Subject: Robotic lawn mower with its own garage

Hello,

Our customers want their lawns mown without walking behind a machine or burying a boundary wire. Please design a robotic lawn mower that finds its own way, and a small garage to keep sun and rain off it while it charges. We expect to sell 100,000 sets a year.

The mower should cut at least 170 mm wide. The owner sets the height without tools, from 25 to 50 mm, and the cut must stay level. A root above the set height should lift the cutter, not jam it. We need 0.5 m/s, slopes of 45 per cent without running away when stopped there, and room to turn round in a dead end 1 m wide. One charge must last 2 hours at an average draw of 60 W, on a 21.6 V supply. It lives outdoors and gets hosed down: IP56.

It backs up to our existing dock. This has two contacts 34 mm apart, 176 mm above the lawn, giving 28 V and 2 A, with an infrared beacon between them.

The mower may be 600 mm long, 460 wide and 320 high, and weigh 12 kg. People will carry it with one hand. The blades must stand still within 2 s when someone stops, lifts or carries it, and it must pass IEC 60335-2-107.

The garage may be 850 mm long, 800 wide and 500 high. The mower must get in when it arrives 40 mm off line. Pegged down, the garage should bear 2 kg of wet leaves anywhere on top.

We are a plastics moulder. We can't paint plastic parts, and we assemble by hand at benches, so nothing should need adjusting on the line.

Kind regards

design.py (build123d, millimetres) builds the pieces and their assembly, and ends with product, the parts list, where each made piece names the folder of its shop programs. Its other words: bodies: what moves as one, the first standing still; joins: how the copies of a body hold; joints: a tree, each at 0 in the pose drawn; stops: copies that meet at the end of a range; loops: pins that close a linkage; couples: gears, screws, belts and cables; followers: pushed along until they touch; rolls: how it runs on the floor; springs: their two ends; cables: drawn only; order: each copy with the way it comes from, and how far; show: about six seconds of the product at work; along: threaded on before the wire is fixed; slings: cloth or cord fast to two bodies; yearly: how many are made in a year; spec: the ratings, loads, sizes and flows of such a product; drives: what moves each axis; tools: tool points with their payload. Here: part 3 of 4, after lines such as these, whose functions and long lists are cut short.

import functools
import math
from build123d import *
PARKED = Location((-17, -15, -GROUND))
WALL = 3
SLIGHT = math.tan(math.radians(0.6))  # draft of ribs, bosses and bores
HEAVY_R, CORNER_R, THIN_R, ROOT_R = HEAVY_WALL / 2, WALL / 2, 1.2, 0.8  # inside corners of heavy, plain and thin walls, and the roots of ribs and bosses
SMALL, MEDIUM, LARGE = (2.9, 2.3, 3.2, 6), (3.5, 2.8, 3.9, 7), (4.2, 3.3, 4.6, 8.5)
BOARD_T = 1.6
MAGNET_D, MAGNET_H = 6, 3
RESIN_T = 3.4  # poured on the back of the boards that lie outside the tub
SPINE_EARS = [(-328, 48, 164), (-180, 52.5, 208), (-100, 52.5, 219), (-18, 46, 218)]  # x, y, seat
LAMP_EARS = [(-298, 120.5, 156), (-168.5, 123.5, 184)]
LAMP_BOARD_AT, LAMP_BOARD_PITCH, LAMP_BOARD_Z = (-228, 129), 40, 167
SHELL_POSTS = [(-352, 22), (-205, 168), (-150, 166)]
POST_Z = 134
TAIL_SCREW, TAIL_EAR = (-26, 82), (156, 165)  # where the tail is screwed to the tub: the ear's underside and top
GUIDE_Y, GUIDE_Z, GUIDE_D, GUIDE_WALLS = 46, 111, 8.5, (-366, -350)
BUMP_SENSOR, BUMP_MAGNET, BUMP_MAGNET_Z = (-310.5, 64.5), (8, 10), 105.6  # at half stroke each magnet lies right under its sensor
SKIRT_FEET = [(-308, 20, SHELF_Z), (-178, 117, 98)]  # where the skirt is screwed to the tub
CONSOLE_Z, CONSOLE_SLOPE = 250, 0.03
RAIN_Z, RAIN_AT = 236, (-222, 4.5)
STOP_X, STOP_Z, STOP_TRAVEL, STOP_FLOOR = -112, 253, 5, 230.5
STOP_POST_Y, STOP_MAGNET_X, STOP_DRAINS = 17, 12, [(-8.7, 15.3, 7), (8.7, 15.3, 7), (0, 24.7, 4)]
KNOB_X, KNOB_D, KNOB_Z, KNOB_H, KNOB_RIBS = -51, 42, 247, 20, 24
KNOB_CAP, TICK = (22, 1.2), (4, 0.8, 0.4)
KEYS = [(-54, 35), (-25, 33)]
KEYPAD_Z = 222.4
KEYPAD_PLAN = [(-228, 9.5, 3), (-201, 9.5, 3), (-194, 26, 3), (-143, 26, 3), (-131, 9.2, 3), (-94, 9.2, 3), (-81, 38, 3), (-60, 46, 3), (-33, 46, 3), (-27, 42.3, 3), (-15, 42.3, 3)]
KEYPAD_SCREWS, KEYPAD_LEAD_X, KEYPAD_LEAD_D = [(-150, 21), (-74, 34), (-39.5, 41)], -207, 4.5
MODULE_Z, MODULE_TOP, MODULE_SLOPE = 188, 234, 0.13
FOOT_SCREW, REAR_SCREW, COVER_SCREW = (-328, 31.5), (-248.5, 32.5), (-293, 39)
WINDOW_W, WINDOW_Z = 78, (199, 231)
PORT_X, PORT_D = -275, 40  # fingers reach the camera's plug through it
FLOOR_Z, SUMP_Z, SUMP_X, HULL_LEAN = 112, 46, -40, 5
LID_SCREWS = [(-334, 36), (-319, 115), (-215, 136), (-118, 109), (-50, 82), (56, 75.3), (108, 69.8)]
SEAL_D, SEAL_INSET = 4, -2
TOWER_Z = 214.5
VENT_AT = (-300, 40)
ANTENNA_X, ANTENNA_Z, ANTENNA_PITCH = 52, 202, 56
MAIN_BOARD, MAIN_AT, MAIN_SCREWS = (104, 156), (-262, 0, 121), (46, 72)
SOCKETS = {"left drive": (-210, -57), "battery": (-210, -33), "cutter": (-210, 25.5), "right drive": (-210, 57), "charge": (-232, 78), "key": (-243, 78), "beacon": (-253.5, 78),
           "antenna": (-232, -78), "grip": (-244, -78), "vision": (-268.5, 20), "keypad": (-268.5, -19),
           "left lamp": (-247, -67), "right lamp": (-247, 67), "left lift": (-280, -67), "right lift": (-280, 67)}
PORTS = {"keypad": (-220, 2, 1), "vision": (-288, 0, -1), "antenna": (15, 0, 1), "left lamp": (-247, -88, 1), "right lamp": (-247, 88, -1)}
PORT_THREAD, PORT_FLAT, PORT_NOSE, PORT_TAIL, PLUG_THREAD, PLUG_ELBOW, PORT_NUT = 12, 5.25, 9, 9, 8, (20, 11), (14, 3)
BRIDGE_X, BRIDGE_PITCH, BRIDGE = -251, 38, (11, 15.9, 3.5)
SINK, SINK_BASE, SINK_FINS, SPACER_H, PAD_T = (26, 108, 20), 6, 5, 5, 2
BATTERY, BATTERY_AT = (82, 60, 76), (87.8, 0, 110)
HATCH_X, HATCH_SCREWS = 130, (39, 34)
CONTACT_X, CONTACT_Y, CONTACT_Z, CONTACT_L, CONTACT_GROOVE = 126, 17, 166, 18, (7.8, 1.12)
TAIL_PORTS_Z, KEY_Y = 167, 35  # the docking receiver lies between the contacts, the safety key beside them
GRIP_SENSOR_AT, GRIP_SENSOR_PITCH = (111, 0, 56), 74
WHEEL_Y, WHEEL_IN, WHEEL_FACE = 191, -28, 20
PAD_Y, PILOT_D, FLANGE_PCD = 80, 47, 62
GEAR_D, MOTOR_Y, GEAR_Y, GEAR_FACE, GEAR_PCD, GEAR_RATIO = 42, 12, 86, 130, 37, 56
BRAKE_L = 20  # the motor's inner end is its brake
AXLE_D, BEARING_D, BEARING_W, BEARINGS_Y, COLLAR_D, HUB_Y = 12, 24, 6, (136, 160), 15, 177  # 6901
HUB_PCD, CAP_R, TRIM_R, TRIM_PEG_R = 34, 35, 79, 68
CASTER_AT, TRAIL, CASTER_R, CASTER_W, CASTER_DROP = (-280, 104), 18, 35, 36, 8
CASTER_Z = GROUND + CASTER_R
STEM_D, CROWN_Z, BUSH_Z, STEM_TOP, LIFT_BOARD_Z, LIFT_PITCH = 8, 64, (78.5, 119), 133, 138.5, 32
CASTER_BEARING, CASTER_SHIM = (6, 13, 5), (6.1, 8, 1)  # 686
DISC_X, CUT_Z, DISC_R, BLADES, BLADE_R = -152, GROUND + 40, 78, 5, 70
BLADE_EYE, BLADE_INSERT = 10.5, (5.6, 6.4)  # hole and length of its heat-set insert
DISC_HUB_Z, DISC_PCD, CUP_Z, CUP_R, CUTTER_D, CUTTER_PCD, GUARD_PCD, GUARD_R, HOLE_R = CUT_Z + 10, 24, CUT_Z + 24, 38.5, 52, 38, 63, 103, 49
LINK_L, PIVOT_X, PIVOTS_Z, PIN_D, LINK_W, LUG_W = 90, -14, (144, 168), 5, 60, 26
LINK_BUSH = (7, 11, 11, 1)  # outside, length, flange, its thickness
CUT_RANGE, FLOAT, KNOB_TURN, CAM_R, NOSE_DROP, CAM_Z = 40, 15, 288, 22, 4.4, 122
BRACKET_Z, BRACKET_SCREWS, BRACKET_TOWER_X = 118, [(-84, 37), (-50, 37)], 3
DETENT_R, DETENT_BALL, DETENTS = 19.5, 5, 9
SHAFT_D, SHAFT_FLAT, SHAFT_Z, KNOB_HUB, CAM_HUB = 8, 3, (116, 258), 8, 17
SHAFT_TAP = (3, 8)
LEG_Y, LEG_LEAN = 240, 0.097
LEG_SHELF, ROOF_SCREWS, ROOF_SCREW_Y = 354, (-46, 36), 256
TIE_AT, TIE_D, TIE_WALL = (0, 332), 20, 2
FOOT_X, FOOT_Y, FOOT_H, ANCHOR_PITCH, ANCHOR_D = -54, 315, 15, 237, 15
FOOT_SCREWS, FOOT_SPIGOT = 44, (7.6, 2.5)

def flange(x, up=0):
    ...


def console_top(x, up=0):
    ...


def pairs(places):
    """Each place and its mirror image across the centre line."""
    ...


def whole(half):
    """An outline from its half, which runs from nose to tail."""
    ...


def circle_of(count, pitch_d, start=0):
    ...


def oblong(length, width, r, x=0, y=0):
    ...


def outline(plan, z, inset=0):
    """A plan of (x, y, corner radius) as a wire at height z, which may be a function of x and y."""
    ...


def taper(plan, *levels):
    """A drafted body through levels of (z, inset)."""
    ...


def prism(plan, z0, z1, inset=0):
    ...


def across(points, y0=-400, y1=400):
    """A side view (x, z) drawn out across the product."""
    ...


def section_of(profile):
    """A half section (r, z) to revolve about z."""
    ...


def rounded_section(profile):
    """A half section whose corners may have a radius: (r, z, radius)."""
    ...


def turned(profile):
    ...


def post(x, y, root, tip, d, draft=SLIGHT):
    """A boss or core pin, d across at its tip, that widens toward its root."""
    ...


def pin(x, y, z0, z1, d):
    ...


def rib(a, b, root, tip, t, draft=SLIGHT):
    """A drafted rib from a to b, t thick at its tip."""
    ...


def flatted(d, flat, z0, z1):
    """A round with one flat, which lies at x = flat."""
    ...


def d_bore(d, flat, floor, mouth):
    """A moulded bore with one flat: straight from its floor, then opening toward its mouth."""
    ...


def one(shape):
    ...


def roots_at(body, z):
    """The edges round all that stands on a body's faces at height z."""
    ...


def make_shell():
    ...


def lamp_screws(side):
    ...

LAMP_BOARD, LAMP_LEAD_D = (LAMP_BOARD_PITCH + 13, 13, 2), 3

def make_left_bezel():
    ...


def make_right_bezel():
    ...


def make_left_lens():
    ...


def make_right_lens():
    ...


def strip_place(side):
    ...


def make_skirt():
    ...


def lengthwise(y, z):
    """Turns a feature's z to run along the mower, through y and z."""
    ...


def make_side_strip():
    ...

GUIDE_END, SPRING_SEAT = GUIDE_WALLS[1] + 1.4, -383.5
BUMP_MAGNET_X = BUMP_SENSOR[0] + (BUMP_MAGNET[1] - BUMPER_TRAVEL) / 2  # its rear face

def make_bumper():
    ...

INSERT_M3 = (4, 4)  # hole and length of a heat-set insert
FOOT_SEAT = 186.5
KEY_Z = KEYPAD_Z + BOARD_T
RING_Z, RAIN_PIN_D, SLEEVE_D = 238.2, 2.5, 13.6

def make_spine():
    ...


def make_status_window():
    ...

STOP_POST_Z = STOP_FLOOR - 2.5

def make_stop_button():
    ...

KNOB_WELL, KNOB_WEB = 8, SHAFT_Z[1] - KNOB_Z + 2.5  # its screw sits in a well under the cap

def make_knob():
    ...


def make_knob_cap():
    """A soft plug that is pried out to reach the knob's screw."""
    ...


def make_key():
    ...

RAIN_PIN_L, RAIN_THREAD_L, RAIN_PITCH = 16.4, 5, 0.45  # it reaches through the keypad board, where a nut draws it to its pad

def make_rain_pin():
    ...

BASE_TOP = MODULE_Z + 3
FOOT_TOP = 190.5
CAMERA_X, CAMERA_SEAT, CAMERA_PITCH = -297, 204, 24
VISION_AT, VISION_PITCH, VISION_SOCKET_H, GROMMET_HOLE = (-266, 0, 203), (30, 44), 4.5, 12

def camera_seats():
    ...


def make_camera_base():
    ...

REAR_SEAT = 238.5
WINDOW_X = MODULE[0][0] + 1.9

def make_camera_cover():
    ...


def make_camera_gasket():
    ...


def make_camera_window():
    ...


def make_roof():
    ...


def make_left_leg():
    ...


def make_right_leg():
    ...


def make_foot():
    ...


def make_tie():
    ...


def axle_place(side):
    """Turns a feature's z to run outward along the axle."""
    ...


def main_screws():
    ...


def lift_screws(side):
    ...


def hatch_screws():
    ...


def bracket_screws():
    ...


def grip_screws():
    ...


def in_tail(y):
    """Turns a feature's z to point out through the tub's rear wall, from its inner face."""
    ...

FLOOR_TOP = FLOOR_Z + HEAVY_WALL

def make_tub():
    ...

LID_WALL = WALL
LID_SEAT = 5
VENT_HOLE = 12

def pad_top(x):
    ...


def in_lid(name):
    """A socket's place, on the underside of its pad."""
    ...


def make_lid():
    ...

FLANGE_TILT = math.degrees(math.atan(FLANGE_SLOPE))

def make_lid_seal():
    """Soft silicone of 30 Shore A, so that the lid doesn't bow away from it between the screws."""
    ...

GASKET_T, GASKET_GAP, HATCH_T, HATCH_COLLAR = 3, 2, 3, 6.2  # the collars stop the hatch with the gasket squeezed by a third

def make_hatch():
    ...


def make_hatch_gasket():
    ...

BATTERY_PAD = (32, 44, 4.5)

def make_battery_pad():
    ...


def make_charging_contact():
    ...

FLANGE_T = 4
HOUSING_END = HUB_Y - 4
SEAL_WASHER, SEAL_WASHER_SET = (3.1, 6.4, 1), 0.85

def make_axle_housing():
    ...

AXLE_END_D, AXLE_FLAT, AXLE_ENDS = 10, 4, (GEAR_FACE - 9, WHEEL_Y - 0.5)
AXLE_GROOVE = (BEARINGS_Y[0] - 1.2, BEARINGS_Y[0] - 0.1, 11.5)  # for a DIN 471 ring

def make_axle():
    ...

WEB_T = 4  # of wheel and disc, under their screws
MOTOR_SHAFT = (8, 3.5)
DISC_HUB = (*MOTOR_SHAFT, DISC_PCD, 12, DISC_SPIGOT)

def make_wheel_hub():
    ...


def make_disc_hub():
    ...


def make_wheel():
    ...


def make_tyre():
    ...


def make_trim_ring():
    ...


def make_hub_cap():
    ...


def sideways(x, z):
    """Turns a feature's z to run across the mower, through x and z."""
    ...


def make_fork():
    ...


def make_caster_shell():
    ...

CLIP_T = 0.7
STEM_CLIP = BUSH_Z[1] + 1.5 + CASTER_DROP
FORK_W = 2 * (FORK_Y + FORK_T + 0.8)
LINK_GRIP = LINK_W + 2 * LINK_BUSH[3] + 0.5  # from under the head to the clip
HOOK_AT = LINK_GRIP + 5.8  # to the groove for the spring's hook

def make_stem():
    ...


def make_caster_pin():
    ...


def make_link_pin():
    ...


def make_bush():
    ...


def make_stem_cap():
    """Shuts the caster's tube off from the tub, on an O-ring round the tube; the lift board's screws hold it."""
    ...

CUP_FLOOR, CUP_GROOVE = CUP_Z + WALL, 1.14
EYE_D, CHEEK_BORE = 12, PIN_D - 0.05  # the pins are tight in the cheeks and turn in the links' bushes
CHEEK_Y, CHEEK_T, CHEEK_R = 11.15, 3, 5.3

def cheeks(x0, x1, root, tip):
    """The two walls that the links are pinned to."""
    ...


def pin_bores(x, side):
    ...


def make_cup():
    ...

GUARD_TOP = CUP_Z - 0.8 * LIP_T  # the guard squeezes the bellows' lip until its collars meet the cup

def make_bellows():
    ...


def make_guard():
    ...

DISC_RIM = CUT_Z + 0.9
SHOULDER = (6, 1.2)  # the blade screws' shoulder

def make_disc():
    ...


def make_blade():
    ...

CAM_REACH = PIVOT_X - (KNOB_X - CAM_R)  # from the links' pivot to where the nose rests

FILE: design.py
def make_link():
    """The fixed pivot lies on y; the link points to -x."""
    bar = lambda a, b, t, h: taper([(p[0], p[1]) for p in oblong(abs(b[0] - a[0]) or t, abs(b[1] - a[1]) or t, 0, (a[0] + b[0]) / 2, (a[1] + b[1]) / 2)], (-h / 2, 0.12), (0, 0), (h / 2, 0.12))
    arm_y, cross_x = LINK_W / 2 - 2.4, 14 - LINK_L
    with BuildPart() as link:
        add([bar((-LINK_L, y), (0, y), 3.6, 9) for y in (-arm_y, arm_y)] + [bar((cross_x, -arm_y), (cross_x, arm_y), 4, 9.2), bar((-9.6, -arm_y), (-9.6, arm_y), 3, 6)])
        add([pin(0, 0, side * (LUG_W / 2 + 0.2), side * LINK_W / 2, EYE_D).moved(sideways(x, 0)) for x in (0, -LINK_L) for side in (-1, 1)])
        with BuildSketch(Plane.YZ.offset(cross_x)):
            SlotOverall(2 * NOSE_DROP, 4, rotation=90)
        extrude(amount=5 - CAM_REACH - cross_x)
        add([pin(0, 0, -40, 40, LINK_BUSH[0]).moved(sideways(x, 0)) for x in (0, -LINK_L)], mode=Mode.SUBTRACT)
    return link.part


BRACKET_TOP = BRACKET_Z + 3.5
DETENT_X, DETENT_FLOOR = KNOB_X + DETENT_R, 104
JOURNAL_D = 6
STOP_R, STOP_LUG_W, STOP_PEG_D = 26.5, 5, 4
STOP_PEG_ANGLE = 180 - KNOB_TURN / 2 - math.degrees(math.asin((STOP_LUG_W + STOP_PEG_D) / 2 / STOP_R))


def make_bracket():
    """The cheeks run on under the plate, and back to a fifth screw: a push on the deck is taken by screws ahead of the pivots and behind them."""
    top, end = PIVOTS_Z[1] + CHEEK_R + 0.7, BRACKET_TOWER_X + 6
    with BuildPart() as bracket:
        add(cheeks(PIVOT_X - CHEEK_R, end - 3.5, BRACKET_TOP - 1, top))
        add(across([(PIVOT_X + 13, top + 1), (end, BRACKET_TOP + 8), (end, top + 1)]), mode=Mode.SUBTRACT)
        add(rib((PIVOT_X + 8, -CHEEK_Y), (PIVOT_X + 8, CHEEK_Y), BRACKET_TOP - 1, top - 1, 2))
        fillet(bracket.edges(Select.NEW).sort_by(SortBy.LENGTH)[-4:], CORNER_R)
        add(taper(whole([(-91, 43, 6), (-43, 43, 6), (-20, 22, 10), (end, 15, 3)]), (BRACKET_Z, 0), (BRACKET_TOP, 0.1)))
        add([*cheeks(SUMP_X + 6, BRACKET_TOWER_X, BRACKET_Z + 1, DETENT_FLOOR), post(DETENT_X, 0, BRACKET_Z + 1, DETENT_FLOOR - 2, 9)])
        fillet(roots_at(bracket.part, BRACKET_Z) + roots_at(bracket.part, BRACKET_TOP), ROOT_R)
        add([post(KNOB_X + STOP_R * math.cos(math.radians(STOP_PEG_ANGLE)), side * STOP_R * math.sin(math.radians(STOP_PEG_ANGLE)), BRACKET_TOP - 1, CAM_Z + 3, STOP_PEG_D) for side in (-1, 1)])
        add(pin_bores(PIVOT_X, -1) + pin_bores(PIVOT_X, 1) + [pin(x, y, BRACKET_Z - 1, 125, LARGE[2]) for x, y in bracket_screws()]
            + [pin(KNOB_X, 0, 110, 125, JOURNAL_D + 0.2), post(DETENT_X, 0, 125, DETENT_FLOOR, DETENT_BALL)], mode=Mode.SUBTRACT)
    return bracket.part


CAM_HUB_TOP, CAM_WALL, CAM_LAND, DIMPLE_R, DIMPLE_SLOPE = BRACKET_TOP + CAM_HUB, 2.4, 12, 2, math.radians(35)


def land(k):
    """Angle and height of the level land that the nose rests on at a setting, so that the deck's weight can't turn the knob."""
    share = k / (DETENTS - 1) - 0.5
    swing = math.asin(CUT_RANGE * share / LINK_L)
    reach = CAM_REACH - math.copysign(CAM_WALL / 2, swing)
    return 180 + KNOB_TURN * share, PIVOTS_Z[0] + reach * math.tan(swing) - NOSE_DROP / math.cos(swing)

def make_cam():
    edges = [(angle + way * CAM_LAND / 2, z) for angle, z in map(land, range(DETENTS)) for way in (-1, 1)]
    foot, thick = CAM_Z + 1.5, CAM_WALL / 2
    stairs = [section_of([(CAM_R - 5, foot), (CAM_R + 5, foot), (CAM_R + 5, z), (CAM_R - 5, z)]).outer_wire().rotate(Axis.Z, angle) for angle, z in edges[:-1]]
    stairs.append(Wire.make_polygon([Vector(r, y, z).rotate(Axis.Z, edges[-1][0]) for r, y, z in
                                     ((CAM_R - 5, 1.5, foot), (CAM_R + 5, 1.5, foot), (CAM_R + 5, 1, edges[-1][1]), (CAM_R - 5, 1, edges[-1][1]))]))
    inner, plate = CAM_R - thick - 0.25, CAM_Z + 3
    wall = Solid.revolve(rounded_section([(inner - 2, foot + 0.5), (CAM_R + thick + 0.25, foot + 0.5), (CAM_R + thick - 0.1, 155), (CAM_R - thick + 0.1, 155),
                                          (inner, plate, CAM_WALL / 2), (inner - 2, plate)]), 360, Axis.Z)
    with BuildPart() as cam:
        revolve(rounded_section([(0, BRACKET_TOP), (6.5, BRACKET_TOP), (7, CAM_Z), (CAM_R + 2, CAM_Z), (CAM_R + 1.9, plate), (7, plate, CORNER_R), (6.8, CAM_HUB_TOP), (0, CAM_HUB_TOP)]), Axis.Z)
        add([one(wall & Solid.make_loft(stairs, ruled=True)), prism(oblong(7, STOP_LUG_W, 0, -STOP_R + 1), CAM_Z, CAM_Z + 3)])
        add(d_bore(SHAFT_D + 0.06, SHAFT_FLAT + 0.03, BRACKET_TOP, CAM_HUB_TOP), mode=Mode.SUBTRACT)
        with Locations((0, 0, CAM_Z)):
            with PolarLocations(DETENT_R, DETENTS, -KNOB_TURN / 2, KNOB_TURN, endpoint=True):
                add(turned([(0, 1), (DIMPLE_R - 1 / math.tan(DIMPLE_SLOPE), 1), (DIMPLE_R, 0), (0, 0)]), mode=Mode.SUBTRACT)
    return cam.part


SHAFT_CLIP = (BRACKET_Z - CLIP_T - 0.1, BRACKET_Z - 0.05, 5)
SHAFT_SEAL = (TOWER_Z - 5, TOWER_Z - 3, 5.8)
SHAFT_FLATS = ((BRACKET_TOP + 0.1, CAM_HUB_TOP + 0.1), (SHAFT_Z[1] - KNOB_HUB - 1, SHAFT_Z[1]))
SHAFT_PROFILE = [(JOURNAL_D / 2 - 0.4, SHAFT_Z[0]), (JOURNAL_D / 2, SHAFT_Z[0] + 0.4), (JOURNAL_D / 2, SHAFT_FLATS[0][0]), (SHAFT_D / 2 - 0.4, SHAFT_FLATS[0][0]),
                 (SHAFT_D / 2, SHAFT_FLATS[0][0] + 0.4), (SHAFT_D / 2, SHAFT_Z[1] - 1), (SHAFT_D / 2 - 0.5, SHAFT_Z[1])]


def make_knob_shaft():
    with BuildPart() as shaft:
        revolve(section_of([(0, SHAFT_Z[0]), *SHAFT_PROFILE, (0, SHAFT_Z[1])]), Axis.Z)
        for z0, z1, root in (SHAFT_CLIP, SHAFT_SEAL):
            revolve(section_of([(root / 2, z0), (6, z0), (6, z1), (root / 2, z1)]), Axis.Z, mode=Mode.SUBTRACT)
        add([prism(oblong(4, 10, 0, SHAFT_FLAT + 2), z0, z1) for z0, z1 in SHAFT_FLATS], mode=Mode.SUBTRACT)
        add(pin(0, 0, SHAFT_Z[1] - SHAFT_TAP[1], SHAFT_Z[1], SHAFT_TAP[0]), mode=Mode.SUBTRACT)
    return shaft.part


# ---------------------------------------------------------------- boards
def bare_board(plan, holes):
    with BuildPart() as board:
        extrude(Face(outline(plan, 0)), BOARD_T, dir=(0, 0, 1))
        add([pin(x, y, -1, 3, d) for x, y, d in holes], mode=Mode.SUBTRACT)
    return board.part


BOARD_HOLE = 3.2
SINK_SCREWS = [(3, side * BRIDGE_PITCH / 2) for side in (-1, 1)]
MAIN_PCB = (oblong(*MAIN_BOARD, 3), [(x - MAIN_AT[0], y, BOARD_HOLE) for x, y in main_screws() + [(BRIDGE_X + x, y) for x, y in SINK_SCREWS]])
KEYPAD_PCB = (whole(KEYPAD_PLAN), [(x, y, BOARD_HOLE) for x, y in pairs(KEYPAD_SCREWS)] + [(KNOB_X, 0, SLEEVE_D + 0.4)])
LAMP_PCB = (oblong(*LAMP_BOARD), [(way * LAMP_BOARD_PITCH / 2, 0, BOARD_HOLE) for way in (-1, 1)])
LIFT_PCB = (oblong(LIFT_PITCH + 9, 18.5, 4.4, y=4.75), [(way * LIFT_PITCH / 2, 0, BOARD_HOLE) for way in (-1, 1)])


def socket_pegs():
    """Holes for the pegs of the lying power sockets."""
    pegs = [(SOCKETS[name][0] - 4.6, SOCKETS[name][1] + y) for name, half in (("left drive", 2.35), ("cutter", 3.85), ("right drive", 2.35)) for y in (-half, half)]
    pegs += [(SOCKETS["battery"][0] - 4.6, SOCKETS["battery"][1]), (SOCKETS["charge"][0], SOCKETS["charge"][1] - 4.6)]
    return [(x - MAIN_AT[0], y, 3) for x, y in pegs]


def make_main_board():
    return bare_board(MAIN_PCB[0], MAIN_PCB[1] + socket_pegs())


def make_keypad_board():
    return bare_board(KEYPAD_PCB[0], KEYPAD_PCB[1] + pairs([(*RAIN_AT, RAIN_PIN_D + 0.2)]))


def make_lamp_board():
    return bare_board(*LAMP_PCB)


def make_lift_board():
    return bare_board(*LIFT_PCB)


def resin(plan, *rooms):
    """The layer on a board's back, which lies on z = 0; it closes over the rooms of screw heads and nuts."""
    with BuildPart() as layer:
        add(taper(plan, (-RESIN_T, 0.6 * SLIGHT - 0.3), (0, (RESIN_T + 0.6) * SLIGHT - 0.3)))
        add(rooms, mode=Mode.SUBTRACT)
    return layer.part


def make_keypad_resin():
    return resin(KEYPAD_PCB[0], *(pin(x, y, -2.8, 0, 5.9) for x, y in pairs([*KEYPAD_SCREWS, RAIN_AT])), pin(KNOB_X, 0, -RESIN_T, 0, SLEEVE_D - 0.1), pin(KEYPAD_LEAD_X, 0, -RESIN_T, 0, KEYPAD_LEAD_D))


def make_lamp_resin():
    lead = prism(oblong(LAMP_LEAD_D, 8, 0, 0, LAMP_BOARD[1] / 2 - 3), -LAMP_LEAD_D, 0)
    return resin(LAMP_PCB[0], *(pin(x, y, -2.8, 0, 5.9) for x, y, _ in LAMP_PCB[1]), lead)


def sink_section():
    """Across the fins and up."""
    width, _, height = SINK
    pitch, points = (width - 2) / (SINK_FINS - 1), []
    for k in range(SINK_FINS):
        x = 1 - width / 2 + k * pitch
        points += [(x - 1, SINK_BASE), (x - 0.8, height), (x + 0.8, height), (x + 1, SINK_BASE)]
    return [(width / 2, 0), (-width / 2, 0), *points]


def make_heat_sink():
    with BuildPart() as sink:
        add(across(sink_section(), -SINK[1] / 2, SINK[1] / 2))
        add([pin(x, y, 0, SINK_BASE, 3) for x, y in SINK_SCREWS], mode=Mode.SUBTRACT)
    return sink.part


def make_thermal_pad():
    with BuildPart() as pad:
        with BuildSketch():
            RectangleRounded(*BRIDGE[:2], 1)
        extrude(amount=PAD_T)
    return pad.part


# ---------------------------------------------------------------- springs: wire, outside, active coils, free and fitted length
DETENT_Z = CAM_Z + DIMPLE_R * math.tan(DIMPLE_SLOPE) - DETENT_BALL / 2 / math.cos(DIMPLE_SLOPE) - 0.01  # the ball's middle, in a dimple
LIFT_DIAGONAL = math.hypot(LINK_L, PIVOTS_Z[1] - PIVOTS_Z[0])
BUMPER_SPRING = (0.8, 11.6, 5, 23, round(GUIDE_WALLS[0] - 1.45 - SPRING_SEAT, 2))
STOP_SPRING = (0.6, 7, 9, 27, round(STOP_Z - 2.4 - STOP_FLOOR, 2))
DETENT_SPRING = (0.6, 4.8, 10, 19.5, round(DETENT_Z - 1.74 - DETENT_FLOOR, 2))
DECK_SPRING = (0.9, 9, 48, 64, round(LIFT_DIAGONAL - 4, 2))


def coil(wire, outer, coils, free, fitted):
    return ring(outer - 2 * wire, outer, fitted)


def make_bumper_spring():
    return coil(*BUMPER_SPRING)


def make_stop_spring():
    return coil(*STOP_SPRING)


def make_detent_spring():
    return coil(*DETENT_SPRING)


def make_deck_spring():
    return coil(*DECK_SPRING)


# ---------------------------------------------------------------- bought parts
def revolved(profile):
    with BuildPart() as part:
        revolve(section_of(profile), Axis.Z)
    return part.part


def ring(bore, outside, height):
    return revolved([(bore / 2, 0), (outside / 2, 0), (outside / 2, height), (bore / 2, height)])


@functools.cache
def screw(d, length, head_d, head_h, point=0.0, socket=0.0):
    """A screw with a cross recess, or with a hexagon socket; a thread-forming one has a point."""
    tip = [(d / 2, point - length), (d * 0.1, -length)] if point else [(d / 2, 0.4 - length), (d / 2 - 0.4, -length)]
    with BuildPart() as part:
        revolve(section_of([(0, head_h), (head_d * 0.34, head_h), (head_d / 2, head_h * 0.55), (head_d / 2, 0), (d / 2, 0), *tip, (0, -length)]), Axis.Z)
        with BuildSketch(Plane.XY.offset(head_h)):
            if socket:
                RegularPolygon(socket / 2, 6, major_radius=False)
            else:
                Rectangle(d * 0.9, d * 0.22)
                Rectangle(d * 0.22, d * 0.9)
        extrude(amount=-head_h * 0.55, mode=Mode.SUBTRACT)
    return part.part


def tapping(kind, length):
    d = kind[0]
    return screw(d, length, round(1.9 * d, 1), round(0.83 * d, 1), point=0.8 * d)


def button_head(d, length):
    return screw(d, length, 1.9 * d, 0.55 * d, socket={3: 2, 4: 2.5, 5: 3}[d])


def cap_head(length):
    return screw(3, length, 5.5, 3, socket=2.5)


def e_clip(groove, outside, t):
    """DIN 6799; its mouth opens toward -y."""
    with BuildPart() as clip:
        add(ring(groove, outside, t))
        add(prism([(-groove * 0.42, 0), (-groove * 0.5, -outside), (groove * 0.5, -outside), (groove * 0.42, 0)], -1, 2), mode=Mode.SUBTRACT)
    return clip.part


def make_circlip():
    """DIN 471, 12 x 1."""
    with BuildPart() as clip:
        with BuildSketch():
            with Locations((0, 0.35)):
                Circle(7.2)
            with Locations((-2.2, -7), (2.2, -7)):
                Circle(1.7)
                Circle(0.85, mode=Mode.SUBTRACT)
            Circle(AXLE_GROOVE[2] / 2, mode=Mode.SUBTRACT)
            Rectangle(1.2, 10, align=(Align.CENTER, Align.MAX), mode=Mode.SUBTRACT)
        extrude(amount=1)
    return clip.part


def o_ring(bore, cord):
    with BuildPart() as part:
        Torus((bore + cord) / 2, cord / 2)
    return part.part


def make_ball():
    with BuildPart() as ball:
        Sphere(DETENT_BALL / 2)
    return ball.part


def disc_magnet(d, h):
    return revolved([(0, 0), (d / 2, 0), (d / 2, h), (0, h)])


def nut(thread, flats, height):
    with BuildPart() as part:
        with BuildSketch():
            RegularPolygon(flats / 2, 6, major_radius=False)
            Circle(thread / 2, mode=Mode.SUBTRACT)
        extrude(amount=height)
    return part.part


def make_link_bush():
    """The flange stands on z = 0; the bore is E10 once it is pressed in."""
    (d, length, flange_d, t), r = LINK_BUSH, PIN_D / 2 + 0.022
    return revolved([(r, t), (flange_d / 2, t), (flange_d / 2, 0), (d / 2 + 0.02, 0), (d / 2 + 0.02, t + 0.5 - length), (d / 2 - 0.3, t - length), (r, t - length)])


def port_body():
    """The flange, which holds an O-ring, bears on the inside of a wall at z = 0."""
    with BuildPart() as body:
        revolve(section_of([(0, -PORT_TAIL), (5, -PORT_TAIL), (5, -3), (8, -3), (8, 0), (0, 0)]), Axis.Z)
        add(flatted(PORT_THREAD, PORT_FLAT, 0, PORT_NOSE))
    return body.part


def make_port_socket():
    with BuildPart() as socket:
        add(port_body())
        add(pin(0, 0, PORT_NOSE - 7.5, PORT_NOSE, PLUG_THREAD), mode=Mode.SUBTRACT)
    return socket.part


def make_beacon_receiver():
    with BuildPart() as receiver:
        add([port_body(), post(0, 0, PORT_NOSE, PORT_NOSE + 1.5, 7, 0.8)])
    return receiver.part


PLUG_NOSE = [(0, -6.5), (PLUG_THREAD / 2 - 0.5, -6.5), (PLUG_THREAD / 2, -6), (PLUG_THREAD / 2, 0)]


def make_port_plug():
    reach, z = PLUG_ELBOW
    with BuildPart() as plug:
        revolve(section_of([*PLUG_NOSE, (5.5, 0), (5.5, 5.5), (4.6, 5.5), (4.6, z + 4), (3.6, z + 5), (0, z + 5)]), Axis.Z)
        add(post(0, 0, 0, reach, 6.5, 0.04).moved(lengthwise(0, z)))
    return plug.part


def make_safety_key():
    with BuildPart() as key:
        revolve(section_of([*PLUG_NOSE, (6.5, 0), (6.5, 4), (0, 4)]), Axis.Z)
        add(taper(oblong(4, 13, 1.5), (3, 0.2), (12, 0.6)))
    return key.part


BULLET = (20, 8.5)  # its length, and how far it goes on


def make_bullet():
    """Its sprung tube is a little closer than the contact's shank."""
    length, depth = BULLET
    return revolved([(0, 0), (1.98, 0), (1.98, depth - 0.6), (2.4, depth), (3.2, depth), (3.2, depth - 12), (2.4, depth - length), (0, depth - length)])


GRIP_SENSOR = (8, 64, 14)


def make_grip_sensor():
    width, length, height = GRIP_SENSOR
    with BuildPart() as sensor:
        add([prism(oblong(width, length, 1), -4, height - 4), prism(oblong(width - 1, GRIP_SENSOR_PITCH + 7, 3), 0, 2)])
        add([pin(0, side * GRIP_SENSOR_PITCH / 2, -1, 3, SMALL[2]) for side in (-1, 1)], mode=Mode.SUBTRACT)
    return sensor.part


def make_drive_stator():
    r = GEAR_D / 2
    brake, rear = MOTOR_Y + 8, MOTOR_Y + BRAKE_L + 5  # the rooms of the brake's disc and of the rotor
    return revolved([(2.55, MOTOR_Y), (r - 1, MOTOR_Y), (r, MOTOR_Y + 1), (r, GEAR_Y), (2.55, GEAR_Y), (2.55, GEAR_Y - 5), (11, GEAR_Y - 5), (11, rear), (2.55, rear),
                     (2.55, brake + 4), (15, brake + 4), (15, brake), (2.55, brake)])


def make_drive_rotor():
    brake, rear = MOTOR_Y + 8, MOTOR_Y + BRAKE_L + 5.1
    return revolved([(0, MOTOR_Y + 1), (2.5, MOTOR_Y + 1), (2.5, brake + 0.1), (14.5, brake + 0.1), (14.5, brake + 3.9), (2.5, brake + 3.9),
                     (2.5, rear), (10.5, rear), (10.5, GEAR_Y - 5.1), (2.5, GEAR_Y - 5.1), (2.5, GEAR_Y + 4), (0, GEAR_Y + 4)])


def make_gear_case():
    with BuildPart() as case:
        revolve(section_of([(15, GEAR_Y), (GEAR_D / 2, GEAR_Y), (GEAR_D / 2, GEAR_FACE), (9, GEAR_FACE), (9, GEAR_FACE - 5), (15, GEAR_FACE - 5)]), Axis.Z)
        add([pin(x, y, GEAR_FACE - 7, GEAR_FACE, 3) for x, y in circle_of(4, GEAR_PCD, 45)], mode=Mode.SUBTRACT)
    return case.part


def make_planet_carrier():
    with BuildPart() as carrier:
        revolve(section_of([(0, GEAR_Y + 4.5), (14.5, GEAR_Y + 4.5), (14.5, GEAR_FACE - 5.1), (8.95, GEAR_FACE - 5.1), (8.95, GEAR_FACE + 1.5), (0, GEAR_FACE + 1.5)]), Axis.Z)
        add(flatted(AXLE_END_D, AXLE_FLAT, AXLE_ENDS[0] - 0.5, GEAR_FACE + 2), mode=Mode.SUBTRACT)
    return carrier.part


CUTTER_TOP = CUP_FLOOR + 62
SPINDLE_END = DISC_HUB_Z + 0.3


def make_cutter_stator():
    r, low = CUTTER_D / 2, CUP_FLOOR
    with BuildPart() as stator:
        revolve(section_of([(5.05, low - 2.5), (11, low - 2.5), (11, low), (r, low), (r, CUTTER_TOP - 2), (r - 2, CUTTER_TOP), (4.05, CUTTER_TOP),
                            (4.05, CUTTER_TOP - 8), (14, CUTTER_TOP - 8), (14, low + 9), (5.05, low + 9)]), Axis.Z)
        add([pin(x, y, low, low + 7, 4) for x, y in circle_of(6, CUTTER_PCD)], mode=Mode.SUBTRACT)
    return stator.part


def make_cutter_rotor():
    (d, flat), shoulder = MOTOR_SHAFT, DISC_HUB_Z + DISC_HUB[3]
    with BuildPart() as rotor:
        revolve(section_of([(2, SPINDLE_END), (d / 2, SPINDLE_END), (d / 2, shoulder), (5, shoulder), (5, CUP_FLOOR + 9.1), (13.5, CUP_FLOOR + 9.1), (13.5, CUTTER_TOP - 8.1),
                            (d / 2, CUTTER_TOP - 8.1), (d / 2, CUTTER_TOP - 1), (0, CUTTER_TOP - 1), (0, SPINDLE_END + 11), (2, SPINDLE_END + 11)]), Axis.Z)
        add(prism(oblong(2, 10, 0, flat + 1), SPINDLE_END - 1, shoulder), mode=Mode.SUBTRACT)
    return rotor.part


def make_blade_screw():
    d, h = SHOULDER
    with BuildPart() as part:
        revolve(section_of([(0, h + 2.2), (3.5, h + 2.2), (5.5, h + 0.8), (5.5, h), (d / 2, h), (d / 2, 0), (2, 0), (2, -5.6), (1.6, -6), (0, -6)]), Axis.Z)
        with BuildSketch(Plane.XY.offset(h + 2.2)):
            RegularPolygon(1.25, 6, major_radius=False)
        extrude(amount=-1.6, mode=Mode.SUBTRACT)
    return part.part


def make_battery():
    with BuildPart() as pack:
        Box(*BATTERY)
        fillet(pack.edges().filter_by(Axis.X), 6)
    return pack.part


def make_bridge():
    with BuildPart() as chip:
        Box(*BRIDGE, align=(Align.CENTER, Align.CENTER, Align.MIN))
    return chip.part


def make_grommet():
    r = GROMMET_HOLE / 2
    return revolved([(2.1, 1.5), (r + 2, 1.5), (r + 2, 0), (r + 0.2, 0), (r + 0.2, -LID_WALL), (r + 1.2, -LID_WALL), (r, -LID_WALL - 1.5), (2.1, -LID_WALL - 1.5)])


def make_vent():
    r = VENT_HOLE / 2
    return revolved([(0, 4), (r + 1, 4), (r + 2, 3), (r + 2, 0), (r - 0.03, 0), (r - 0.03, -4.5), (r - 0.5, -5.5), (3, -5.5), (3, 2), (0, 2)])


def make_antenna():
    with BuildPart() as antenna:
        add([taper(oblong(44, 44, 6), (-4, 0), (8, 1.5)), prism(oblong(10, ANTENNA_PITCH + 9, 4), 0, 2)])
        add([pin(0, side * ANTENNA_PITCH / 2, -1, 3, SMALL[2]) for side in (-1, 1)], mode=Mode.SUBTRACT)
    return antenna.part


def make_cameras():
    with BuildPart() as bar:
        add([prism(oblong(4, 66, 0, -5.5), 0, 21), prism(oblong(10, CAMERA_PITCH + 8, 1, -1), 0, 2), prism(oblong(3, 24, 0, -8.5), 15, 19)])
        add([pin(0, 0, -12, -7, 13).moved(lengthwise(side * 25, 11)) for side in (-1, 1)])
        add([pin(0, side * CAMERA_PITCH / 2, -1, 3, SMALL[2]) for side in (-1, 1)], mode=Mode.SUBTRACT)
    return bar.part


def make_vision_computer():
    with BuildPart() as module:
        add([prism(oblong(VISION_PITCH[0] + 9, VISION_PITCH[1] + 9, 2), 0, 2), prism(oblong(32, 34, 1), 2, 8), prism(oblong(5, 9, 0), -VISION_SOCKET_H, 0)])
        add([pin(x, y, -1, 3, SMALL[2]) for x, y, _ in oblong(*VISION_PITCH, 0)], mode=Mode.SUBTRACT)
    return module.part


# ---------------------------------------------------------------- places
SIDES = (-1, 1)  # left, right
FLIP = Rotation(180, 0, 0)


def at(x=0, y=0, z=0):
    return PARKED * Location((x, y, z))


def under(x, y, z):
    """For a screw that is driven upward."""
    return at(x, y, z) * FLIP


def on_axle(side, out=0, x=0, y=0):
    return PARKED * axle_place(side) * Location((x, y, out))


def on_wheel(side, out=0, x=0, y=0):
    return on_axle(side, WHEEL_Y + out, x, y)


def on_caster(side, x=0, y=0, z=0):
    return at(CASTER_AT[0] + x, side * CASTER_AT[1] + y, z)


def facing_back(x, y, z):
    return PARKED * lengthwise(y, z) * Location((0, 0, x))


def on_pivot(x, z, along_pin=0):
    """Link pins go in from the right; along_pin counts from under the head."""
    return at(x, LINK_GRIP / 2 - along_pin, z) * Rotation(90, 0, 0)


def on_caster_pin(side, way, out):
    """z points along the pin, away from the wheel's middle."""
    return on_caster(side, TRAIL, way * out, CASTER_Z) * Rotation(-90 * way, 0, 0)


def on_lamp(side):
    return at(LAMP_BOARD_AT[0], side * LAMP_BOARD_AT[1], LAMP_BOARD_Z - BOARD_T) * Rotation(0, 0, 90 + 90 * side)


def on_port(name, out=0):
    return PARKED * in_lid(name) * Location((0, 0, out))


def on_tail(y, out=0):
    return PARKED * in_tail(y) * Location((0, 0, out))


def on_blade(k, z):
    return at(DISC_X, 0, z) * Rotation(0, 0, 360 * k / BLADES) * Location((BLADE_R, 0, 0))


PIVOTS = [(x, z) for x in (PIVOT_X, PIVOT_X - LINK_L) for z in PIVOTS_Z]
SPRING_Y = LINK_GRIP / 2 - HOOK_AT
SPRING_ENDS = Vector(PIVOT_X, SPRING_Y, PIVOTS_Z[1]), Vector(PIVOT_X - LINK_L, SPRING_Y, PIVOTS_Z[0])
SPRING_WAY = (SPRING_ENDS[1] - SPRING_ENDS[0]).normalized()
MAIN_TOP = MAIN_AT[2] + BOARD_T
HATCH_FACE = HATCH_X + GASKET_GAP
TAIL_WALL = 3.55  # square to the leaning wall

if __name__ == "__main__":
    housing, axle, wheel_hub, wheel, tyre, trim_ring, hub_cap = make_axle_housing(), make_axle(), make_wheel_hub(), make_wheel(), make_tyre(), make_trim_ring(), make_hub_cap()
    stator, rotor, gear_case, carrier = make_drive_stator(), make_drive_rotor(), make_gear_case(), make_planet_carrier()
    outer_ring, inner_ring, shaft_seal = ring(15.7, BEARING_D, BEARING_W), ring(AXLE_D, 15.6, BEARING_W), ring(COLLAR_D - 0.3, BEARING_D + 0.1, 5)
    fork, stem, caster_shell, caster_pin, bush = make_fork(), make_stem(), make_caster_shell(), make_caster_pin(), make_bush()
    link, link_pin, blade, blade_screw, magnet = make_link(), make_link_pin(), make_blade(), make_blade_screw(), disc_magnet(MAGNET_D, MAGNET_H)
    strip, key, rain_pin, contact, foot = make_side_strip(), make_key(), make_rain_pin(), make_charging_contact(), make_foot()
    port_socket, port_plug, port_nut, bullet = make_port_socket(), make_port_plug(), nut(PORT_THREAD, *PORT_NUT), make_bullet()
    link_bush, caster_rings = make_link_bush(), (ring(8.3, *CASTER_BEARING[1:]), ring(CASTER_BEARING[0], 8.2, CASTER_BEARING[2]))
    lamp_board, lamp_resin, lift_board, bumper_spring = make_lamp_board(), make_lamp_resin(), make_lift_board(), make_bumper_spring()
    clips = {groove: e_clip(groove, outside, t) for groove, outside, t in ((4, 9, CLIP_T), (5, 11, CLIP_T), (7, 14, 0.9))}
    washers = {d: ring(bore, 3 * d, t) for d, bore, t in ((3, 3.2, 0.8), (4, 4.3, 1), (5, 5.3, 1.2))}
    inserts = {d: revolved([(d / 2, 0), (hole / 2, 0), (hole / 2, -length), (d / 2, -length)]) for d, (hole, length) in ((3, INSERT_M3), (4, BLADE_INSERT))}
    circlip, stem_cap, cap_seal, contact_seal, seal_washer = make_circlip(), make_stem_cap(), o_ring(17, 2), o_ring(4, 1.5), ring(*SEAL_WASHER)
    drive_seal, bridge, thermal_pad, spacer = o_ring(50, 2), make_bridge(), make_thermal_pad(), ring(3.2, 6, SPACER_H)
    assembly = Compound(children=[
        at() * make_tub(),  # Tub-1
        at() * make_lid(),  # Lid-1
        at(0, 0, flange(0, SEAL_D / 2 - 3)) * Rotation(0, -FLANGE_TILT, 0) * make_lid_seal(),  # Lid seal-1
        *[at(x, y, flange(x, LID_SEAT)) * tapping(MEDIUM, 16) for x, y in pairs(LID_SCREWS)],  # Lid screw
        on_port("keypad") * port_socket,  # Keypad socket-1
        *[on_port(name) * port_socket for name in ("vision", "antenna")],  # Data socket
        *[on_port(name) * port_socket for name in ("left lamp", "right lamp")],  # Lamp socket
        on_port("keypad", PORT_NOSE) * port_plug,  # Keypad plug-1
        *[on_port(name, PORT_NOSE) * port_plug for name in ("vision", "antenna")],  # Data plug
        *[on_port(name, PORT_NOSE) * port_plug for name in ("left lamp", "right lamp")],  # Lamp plug
        *[on_port(name, LID_WALL) * port_nut for name in PORTS],  # Socket nut
        at(*VENT_AT, pad_top(VENT_AT[0])) * make_vent(),  # Vent-1
        at(ANTENNA_X, 0, ANTENNA_Z) * make_antenna(),  # Antenna-1
        *[at(ANTENNA_X, side * ANTENNA_PITCH / 2, ANTENNA_Z + 2) * tapping(SMALL, 9.5) for side in SIDES],  # Antenna screw
        at(*MAIN_AT) * make_main_board(),  # Main board-1
        *[at(x, y, MAIN_TOP) * tapping(SMALL, 9.5) for x, y in main_screws()],  # Main board screw
        *[at(BRIDGE_X, k * BRIDGE_PITCH, MAIN_TOP) * bridge for k in (-1, 0, 1)],  # Bridge
        *[at(BRIDGE_X, k * BRIDGE_PITCH, MAIN_TOP + BRIDGE[2]) * thermal_pad for k in (-1, 0, 1)],  # Thermal pad
        *[at(BRIDGE_X + x, y, MAIN_TOP) * spacer for x, y in SINK_SCREWS],  # Sink spacer
        at(BRIDGE_X, 0, MAIN_TOP + SPACER_H) * make_heat_sink(),  # Heat sink-1
        *[under(BRIDGE_X + x, y, MAIN_AT[2]) * button_head(3, 12) for x, y in SINK_SCREWS],  # Sink screw
        facing_back(HATCH_FACE - BATTERY_PAD[2], 0, BATTERY_AT[2]) * make_battery_pad(),  # Battery pad-1
        at(*BATTERY_AT) * make_battery(),  # Battery-1
        facing_back(HATCH_X, 0, BATTERY_AT[2]) * make_hatch_gasket(),  # Hatch gasket-1
        facing_back(HATCH_FACE, 0, BATTERY_AT[2]) * make_hatch(),  # Hatch-1
        *[facing_back(HATCH_FACE + HATCH_T, y, BATTERY_AT[2] + z) * tapping(MEDIUM, 13) for y, z in hatch_screws()],  # Hatch screw
        *[facing_back(CONTACT_X, side * CONTACT_Y, CONTACT_Z) * contact for side in SIDES],  # Charging contact
        *[facing_back(CONTACT_X - CONTACT_GROOVE[1] / 2, side * CONTACT_Y, CONTACT_Z) * contact_seal for side in SIDES],  # Contact O-ring
        *[facing_back(CONTACT_X - CONTACT_L, side * CONTACT_Y, CONTACT_Z) * bullet for side in SIDES],  # Contact terminal
        on_tail(0) * make_beacon_receiver(),  # Docking receiver-1
        on_tail(KEY_Y) * port_socket,  # Key socket-1
        on_tail(KEY_Y, PORT_NOSE) * make_safety_key(),  # Safety key-1
        *[on_tail(y, TAIL_WALL) * port_nut for y in (0, KEY_Y)],  # Tail nut
        at(*GRIP_SENSOR_AT) * make_grip_sensor(),  # Grip sensor-1
        *[at(x, y, GRIP_SENSOR_AT[2] + 2) * tapping(SMALL, 8) for x, y in grip_screws()],  # Grip sensor screw
        *[on_axle(side) * housing for side in SIDES],  # Axle housing
        *[on_axle(side, PAD_Y + 0.75) * drive_seal for side in SIDES],  # Drive O-ring
        *[on_axle(side, PAD_Y + FLANGE_T, x, y) * tapping(LARGE, 16) for side in SIDES for x, y in circle_of(4, FLANGE_PCD, 45)],  # Drive screw
        *[on_axle(side) * stator for side in SIDES],  # Drive stator
        *[on_axle(side) * rotor for side in SIDES],  # Drive rotor
        *[on_axle(side) * gear_case for side in SIDES],  # Gear case
        *[on_axle(side) * carrier for side in SIDES],  # Planet carrier
        *[on_axle(side, GEAR_FACE + WALL, x, y) * seal_washer for side in SIDES for x, y in circle_of(4, GEAR_PCD, 45)],  # Gear screw seal
        *[on_axle(side, GEAR_FACE + WALL + SEAL_WASHER_SET, x, y) * cap_head(8) for side in SIDES for x, y in circle_of(4, GEAR_PCD, 45)],  # Gear screw
        *[on_axle(side, y) * outer_ring for side in SIDES for y in BEARINGS_Y],  # Bearing outer ring
        *[on_axle(side, y) * inner_ring for side in SIDES for y in BEARINGS_Y],  # Bearing inner ring
        *[on_axle(side, HOUSING_END - 6) * shaft_seal for side in SIDES],  # Shaft seal
        *[on_axle(side) * axle for side in SIDES],  # Axle
        *[on_axle(side, AXLE_GROOVE[1] - 1.02) * circlip for side in SIDES],  # Axle clip
        *[on_wheel(side) * wheel_hub for side in SIDES],  # Wheel hub
        *[on_wheel(side) * washers[5] for side in SIDES],  # Axle washer
        *[on_wheel(side, 1.2) * button_head(5, 12) for side in SIDES],  # Axle screw
        *[on_wheel(side) * wheel for side in SIDES],  # Wheel
        *[on_wheel(side) * tyre for side in SIDES],  # Tyre
        *[on_wheel(side, WEB_T, x, y) * button_head(4, 10) for side in SIDES for x, y in circle_of(3, HUB_PCD)],  # Wheel screw
        *[on_wheel(side, WHEEL_FACE) * trim_ring for side in SIDES],  # Trim ring
        *[on_wheel(side, WHEEL_FACE - 11.5, x, y) * FLIP * tapping(SMALL, 9.5) for side in SIDES for x, y in circle_of(3, 2 * TRIM_PEG_R)],  # Trim screw
        *[on_wheel(side) * hub_cap for side in SIDES],  # Hub cap
        *[place * bush for side in SIDES for place in (on_caster(side, z=BUSH_Z[0]) * FLIP, on_caster(side, z=BUSH_Z[1]))],  # Bush
        *[on_caster(side) * fork for side in SIDES],  # Fork
        *[on_caster(side, z=CROWN_Z) * stem for side in SIDES],  # Stem
        *[on_caster(side, z=STEM_CLIP + 0.02) * clips[7] for side in SIDES],  # Stem clip
        *[on_caster(side, z=STEM_TOP) * magnet for side in SIDES],  # Lift magnet
        *[on_caster(side, z=FLOOR_TOP + 1) * cap_seal for side in SIDES],  # Stem O-ring
        *[on_caster(side) * stem_cap for side in SIDES],  # Stem cap
        *[on_caster(side, TRAIL, 0, CASTER_Z) * Rotation(-90 * way, 0, 0) * caster_shell for side in SIDES for way in SIDES],  # Caster shell
        *[on_caster_pin(side, way, CASTER_W / 2 - CASTER_BEARING[2]) * caster_rings[0] for side in SIDES for way in SIDES],  # Caster outer ring
        *[on_caster_pin(side, way, CASTER_W / 2 - CASTER_BEARING[2]) * caster_rings[1] for side in SIDES for way in SIDES],  # Caster inner ring
        *[on_caster_pin(side, way, CASTER_W / 2) * ring(*CASTER_SHIM) for side in SIDES for way in SIDES],  # Caster spacer
        *[on_caster(side, TRAIL, FORK_W / 2, CASTER_Z) * Rotation(90, 0, 0) * caster_pin for side in SIDES],  # Caster pin
        *[on_caster(side, TRAIL, -FORK_W / 2 - 0.12, CASTER_Z) * Rotation(90, 0, 0) * clips[5] for side in SIDES],  # Caster clip
        *[on_caster(side, z=LIFT_BOARD_Z) * Rotation(0, 0, 90 + 90 * side) * lift_board for side in SIDES],  # Lift board
        *[at(x, y, LIFT_BOARD_Z + BOARD_T) * tapping(SMALL, 9.5) for side in SIDES for x, y in lift_screws(side)],  # Lift board screw
        at() * make_bracket(),  # Bracket-1
        *[at(x, y, BRACKET_TOP) * tapping(LARGE, 13) for x, y in bracket_screws()],  # Bracket screw
        at(DETENT_X, 0, DETENT_FLOOR) * make_detent_spring(),  # Detent spring-1
        at(DETENT_X, 0, DETENT_Z) * make_ball(),  # Detent ball-1
        at(KNOB_X) * make_cam(),  # Cam-1
        at(KNOB_X) * make_knob_shaft(),  # Knob shaft-1
        at(KNOB_X, 0, SHAFT_CLIP[0] + 0.02) * Rotation(0, 0, 90) * clips[5],  # Shaft clip-1
        at(KNOB_X, 0, SHAFT_SEAL[0] + 1) * o_ring(5.6, 1.5),  # Shaft O-ring-1
        at(KNOB_X, 0, KNOB_Z) * make_knob(),  # Knob-1
        at(KNOB_X, 0, KNOB_Z + KNOB_WEB) * button_head(3, 8),  # Knob screw-1
        at(KNOB_X, 0, KNOB_Z + KNOB_H - KNOB_CAP[1]) * make_knob_cap(),  # Knob cap-1
        *[at(PIVOT_X, 0, z) * link for z in PIVOTS_Z],  # Link
        *[at(x, side * LINK_W / 2, z) * Rotation(-90 * side, 0, 0) * link_bush for z in PIVOTS_Z for x in (PIVOT_X, PIVOT_X - LINK_L) for side in SIDES],  # Link bush
        *[on_pivot(x, z) * link_pin for x, z in PIVOTS],  # Link pin
        *[on_pivot(x, z, LINK_GRIP + 0.02) * clips[4] for x, z in PIVOTS],  # Link clip
        PARKED * Plane(SPRING_ENDS[0] + SPRING_WAY * 2, z_dir=SPRING_WAY).location * make_deck_spring(),  # Deck spring-1
        at(DISC_X) * make_cup(),  # Cup-1

        at(DISC_X, 0, CUP_FLOOR - CUP_GROOVE / 2) * o_ring(45, 1.5),  # Cutter O-ring-1
        at(DISC_X) * make_cutter_stator(),  # Cutter stator-1
        at(DISC_X) * make_cutter_rotor(),  # Cutter rotor-1
        *[under(DISC_X + x, y, CUP_Z) * button_head(4, 8) for x, y in circle_of(6, CUTTER_PCD)],  # Cutter screw
        at(DISC_X) * make_bellows(),  # Bellows-1
        at(DISC_X) * make_guard(),  # Guard-1
        *[under(DISC_X + x, y, GUARD_TOP - 2.5) * tapping(MEDIUM, 16) for x, y in circle_of(4, GUARD_PCD, 45)],  # Guard screw
        under(DISC_X, 0, DISC_HUB_Z) * make_disc_hub(),  # Disc hub-1
        under(DISC_X, 0, DISC_HUB_Z) * washers[4],  # Spindle washer-1
        under(DISC_X, 0, DISC_HUB_Z - 1) * button_head(4, 10),  # Spindle screw-1
        at(DISC_X) * make_disc(),  # Disc-1
        *[under(DISC_X + x, y, DISC_HUB_Z - WEB_T) * button_head(4, 10) for x, y in circle_of(3, DISC_PCD)],  # Disc screw
        *[on_blade(k, DISC_RIM) * FLIP * inserts[4] for k in range(BLADES)],  # Blade insert
        *[on_blade(k, DISC_RIM - SHOULDER[1]) * blade for k in range(BLADES)],  # Blade
        *[on_blade(k, DISC_RIM) * FLIP * blade_screw for k in range(BLADES)],  # Blade screw
        at() * make_skirt(),  # Skirt-1
        *[under(x, y, z - WALL) * tapping(LARGE, 16) for x, y, z in pairs(SKIRT_FEET)],  # Skirt screw
        *[PARKED * strip_place(side) * strip for side in SIDES],  # Side strip
        at() * make_bumper(),  # Bumper-1
        *[facing_back(SPRING_SEAT, side * GUIDE_Y, GUIDE_Z) * bumper_spring for side in SIDES],  # Bumper spring
        *[facing_back(GUIDE_END, side * GUIDE_Y, GUIDE_Z) * washers[4] for side in SIDES],  # Bumper washer
        *[facing_back(GUIDE_END + 1, side * GUIDE_Y, GUIDE_Z) * tapping(LARGE, 13) for side in SIDES],  # Bumper screw
        *[facing_back(BUMP_MAGNET_X - BUMP_MAGNET[1], side * BUMP_SENSOR[1], BUMP_MAGNET_Z) * disc_magnet(*BUMP_MAGNET) for side in SIDES],  # Bumper magnet
        at() * make_shell(),  # Shell-1
        *[under(x, y, POST_Z - WALL) * tapping(LARGE, 16) for x, y in pairs(SHELL_POSTS)],  # Shell screw
        *[under(x, y, TAIL_EAR[0]) * tapping(MEDIUM, 19) for x, y in pairs([TAIL_SCREW])],  # Tail screw
        at() * make_left_bezel(),  # Left bezel-1
        at() * make_right_bezel(),  # Right bezel-1
        at() * make_left_lens(),  # Left lens-1
        at() * make_right_lens(),  # Right lens-1
        *[under(x, y, z - WALL) * tapping(SMALL, 9.5) for x, y, z in pairs(LAMP_EARS)],  # Bezel screw
        *[on_lamp(side) * lamp_board for side in SIDES],  # Lamp board
        *[on_lamp(side) * lamp_resin for side in SIDES],  # Lamp resin
        *[under(x, y, LAMP_BOARD_Z - BOARD_T) * tapping(SMALL, 8) for side in SIDES for x, y in lamp_screws(side)],  # Lamp screw
        at() * make_spine(),  # Spine-1
        *[under(x, y, z - WALL) * tapping(SMALL, 9.5) for x, y, z in pairs(SPINE_EARS)],  # Spine screw
        at(0, 0, console_top(0, -1.5)) * Rotation(0, -math.degrees(math.atan(CONSOLE_SLOPE)), 0) * make_status_window(),  # Status window-1
        *[at(x, y, RAIN_Z) * rain_pin for x, y in pairs([RAIN_AT])],  # Rain pin
        at(STOP_X) * make_stop_button(),  # Stop button-1
        at(STOP_X, 0, STOP_FLOOR) * make_stop_spring(),  # Stop spring-1
        *[at(STOP_X + side * STOP_MAGNET_X - 1, 0, STOP_FLOOR + STOP_TRAVEL + 0.5) * magnet for side in SIDES],  # Stop magnet
        *[under(STOP_X, side * STOP_POST_Y, STOP_POST_Z) * washers[3] for side in SIDES],  # Stop washer
        *[under(STOP_X, side * STOP_POST_Y, STOP_POST_Z - 0.8) * tapping(SMALL, 9.5) for side in SIDES],  # Stop screw
        *[at(x, y, KEY_Z) * key for x, y in pairs(KEYS)],  # Key
        at(0, 0, KEYPAD_Z) * make_keypad_board(),  # Keypad board-1
        *[under(x, y, KEYPAD_Z) * tapping(SMALL, 8) for x, y in pairs(KEYPAD_SCREWS)],  # Keypad screw
        *[under(x, y, KEYPAD_Z) * nut(RAIN_PIN_D, 5, 2) for x, y in pairs([RAIN_AT])],  # Rain nut
        at(0, 0, KEYPAD_Z) * make_keypad_resin(),  # Keypad resin-1
        *[at(x, y, z) * inserts[3] for x, y, z in pairs([(*FOOT_SCREW, FOOT_SEAT), (*REAR_SCREW, MODULE_Z)])],  # Camera insert
        at() * make_camera_base(),  # Camera base-1
        at(PORT_X, 0, MODULE_Z + 0.75) * o_ring(45, 2),  # Camera O-ring-1
        under(VISION_AT[0], 0, MODULE_Z) * make_grommet(),  # Camera grommet-1
        at(CAMERA_X, 0, CAMERA_SEAT) * make_cameras(),  # Cameras-1
        at(*VISION_AT) * make_vision_computer(),  # Vision computer-1
        *[at(x, y, z + 2) * tapping(SMALL, 9.5) for x, y, z in camera_seats()],  # Camera screw
        at(z=BASE_TOP) * make_camera_gasket(),  # Camera gasket-1
        at() * make_camera_cover(),  # Camera cover-1
        facing_back(WINDOW_X - 1.5, 0, sum(WINDOW_Z) / 2) * make_camera_window(),  # Camera window-1
        *[under(x, y, MODULE_Z) * seal_washer for x, y in pairs([COVER_SCREW])],  # Cover screw seal
        *[under(x, y, MODULE_Z - SEAL_WASHER_SET) * tapping(SMALL, 13) for x, y in pairs([COVER_SCREW])],  # Cover screw
        *[at(x, y, FOOT_TOP) * button_head(3, 8) for x, y in pairs([FOOT_SCREW])],  # Front module screw
        *[at(x, y, REAR_SEAT) * cap_head(55) for x, y in pairs([REAR_SCREW])],  # Rear module screw
        *[Location((FOOT_X, side * FOOT_Y, 0)) * foot for side in SIDES],  # Foot
        Plane.XZ.offset(LEG_Y).location * make_left_leg(),  # Left leg-1
        Plane.XZ.offset(-LEG_Y).location * make_right_leg(),  # Right leg-1
        *[Location((FOOT_X + way * FOOT_SCREWS, side * FOOT_Y, FOOT_H - WALL)) * FLIP * tapping(LARGE, 19) for side in SIDES for way in SIDES],  # Foot screw
        sideways(*TIE_AT) * make_tie(),  # Tie-1
        Location() * make_roof(),  # Roof-1
        *[Location((x, side * ROOF_SCREW_Y, LEG_SHELF - 2.55)) * FLIP * tapping(LARGE, 16) for side in SIDES for x in ROOF_SCREWS],  # Roof screw
    ])


# ---------------------------------------------------------------- the product
def point(x, y, z):
    return [round(v, 2) for v in at(x, y, z).position]


def copies(name, last, first=1):
    return [f"{name}-{k}" for k in range(first, last + 1)]


def of_side(k, name, each=1):
    """The copies of a piece on the left (k = 1) or on the right (k = 2)."""
    return copies(name, k * each, (k - 1) * each + 1)


def put(names, way=None, travel=30, **more):
    step = {"put": [names] if isinstance(names, str) else names, **more}
    return {**step, "from": list(way), "travel": travel} if way else step


def group(name, *steps):
    return {"group": name, "steps": list(steps)}


def made(name, material, finish, **more):
    return {name: {"folder": name.lower().replace(" ", "_"), "material": material, "finish": finish, **more}}


def bought(what, *names, **more):
    return {name: {"bought": what, **more} for name in names}


def tapped(d, pitch, places, z0, z1):
    return [{"male": False, "d": d, "pitch": pitch, "from": [x, y, z0], "to": [x, y, z1]} for x, y in places]


UP, DOWN, FRONT, BACK, LEFT, RIGHT = (0, 0, 1), (0, 0, -1), (-1, 0, 0), (1, 0, 0), (0, -1, 0), (0, 1, 0)
HANDS = ((1, "left", -1), (2, "right", 1))
BLACK, DARK, GREY, GREEN = "#1c1c1e plastic", "#2d2d2f plastic", "#545456 plastic", "#17331c plastic"
GEARMOTOR = "brushless motor 42 mm, 21.6 V 1.8 A, 30 W at 3200 rpm, with Hall sensors, planetary gearbox 56:1 and spring-applied brake 0.1 N m, 21.6 V 5 W"
CUTTER = "brushless motor 52 mm, 21.6 V 5.2 A, 88 W at 2800 rpm, sealed bearings, with Hall sensors and winding thermistor"
BEARING, SMALL_BEARING = "ball bearing 6901-2RS, 12x24x6", "stainless ball bearing 686-2RS, 6x13x5"
PORT_MALE = [{"male": True, "d": PORT_THREAD, "pitch": 1, "from": [0, 0, PORT_NOSE], "to": [0, 0, 0]}]
PORT = {"finish": "nickel", "material": "brass C360", "grams": 9, "threads": PORT_MALE + tapped(PLUG_THREAD, 1, [(0, 0)], PORT_NOSE, PORT_NOSE - 7.5)}
PLUG = {"finish": "black plastic", "material": "PA6", "grams": 6, "threads": [{"male": True, "d": PLUG_THREAD, "pitch": 1, "from": [0, 0, 0], "to": [0, 0, PLUG_NOSE[0][1]]}]}
POTTING = "two-part polyurethane potting resin, Shore A 70, bonds to ASA and PC"
POLES = {"Keypad": 12, "Data": 4, "Lamp": 3}
LOCKED = "with thread-locking patch"
GARAGE = ["Roof-1", "Left leg-1", "Right leg-1", "Tie-1", *copies("Foot", 2), *copies("Foot screw", 4), *copies("Roof screw", 4)]
OUTING = 800
LINK_SWING = [-math.degrees(math.asin(CUT_RANGE / 2 / LINK_L)) - 0.5, math.degrees(math.asin((CUT_RANGE / 2 + FLOAT) / LINK_L))]

PIECES = {
    **made("Shell", "ASA", "#ececec plastic"), **made("Skirt", "PP", "#262628 plastic"), **made("Bumper", "ASA", "#3a3a3c plastic"),
    **made("Side strip", "ASA", "#e2d214 plastic", set=True), **made("Left bezel", "ASA", BLACK), **made("Right bezel", "ASA", BLACK),
    **made("Left lens", "PC", GREEN), **made("Right lens", "PC", GREEN), **made("Spine", "ASA", BLACK),
    **made("Status window", "PC", "#2c352e plastic"), **made("Stop button", "ASA", "#b5202c plastic"), **made("Knob", "PA6-GF30", "#454547 plastic"),
    **made("Knob cap", "TPE", "#454547 rubber"), **made("Key", "silicone", "#3a3a3c rubber"),
    **made("Rain pin", "stainless steel 304", "stainless steel", threads=[{"male": True, "d": RAIN_PIN_D, "pitch": RAIN_PITCH, "from": [0, 0, RAIN_THREAD_L - RAIN_PIN_L], "to": [0, 0, -RAIN_PIN_L]}]),
    **made("Camera base", "aluminium A380", "dark grey paint"), **made("Camera cover", "PC", DARK), **made("Camera window", "PC", "clear"),
    **made("Tub", "PP-GF30", BLACK), **made("Lid", "PC-ABS", BLACK), **made("Lid seal", "silicone", "white rubber"),
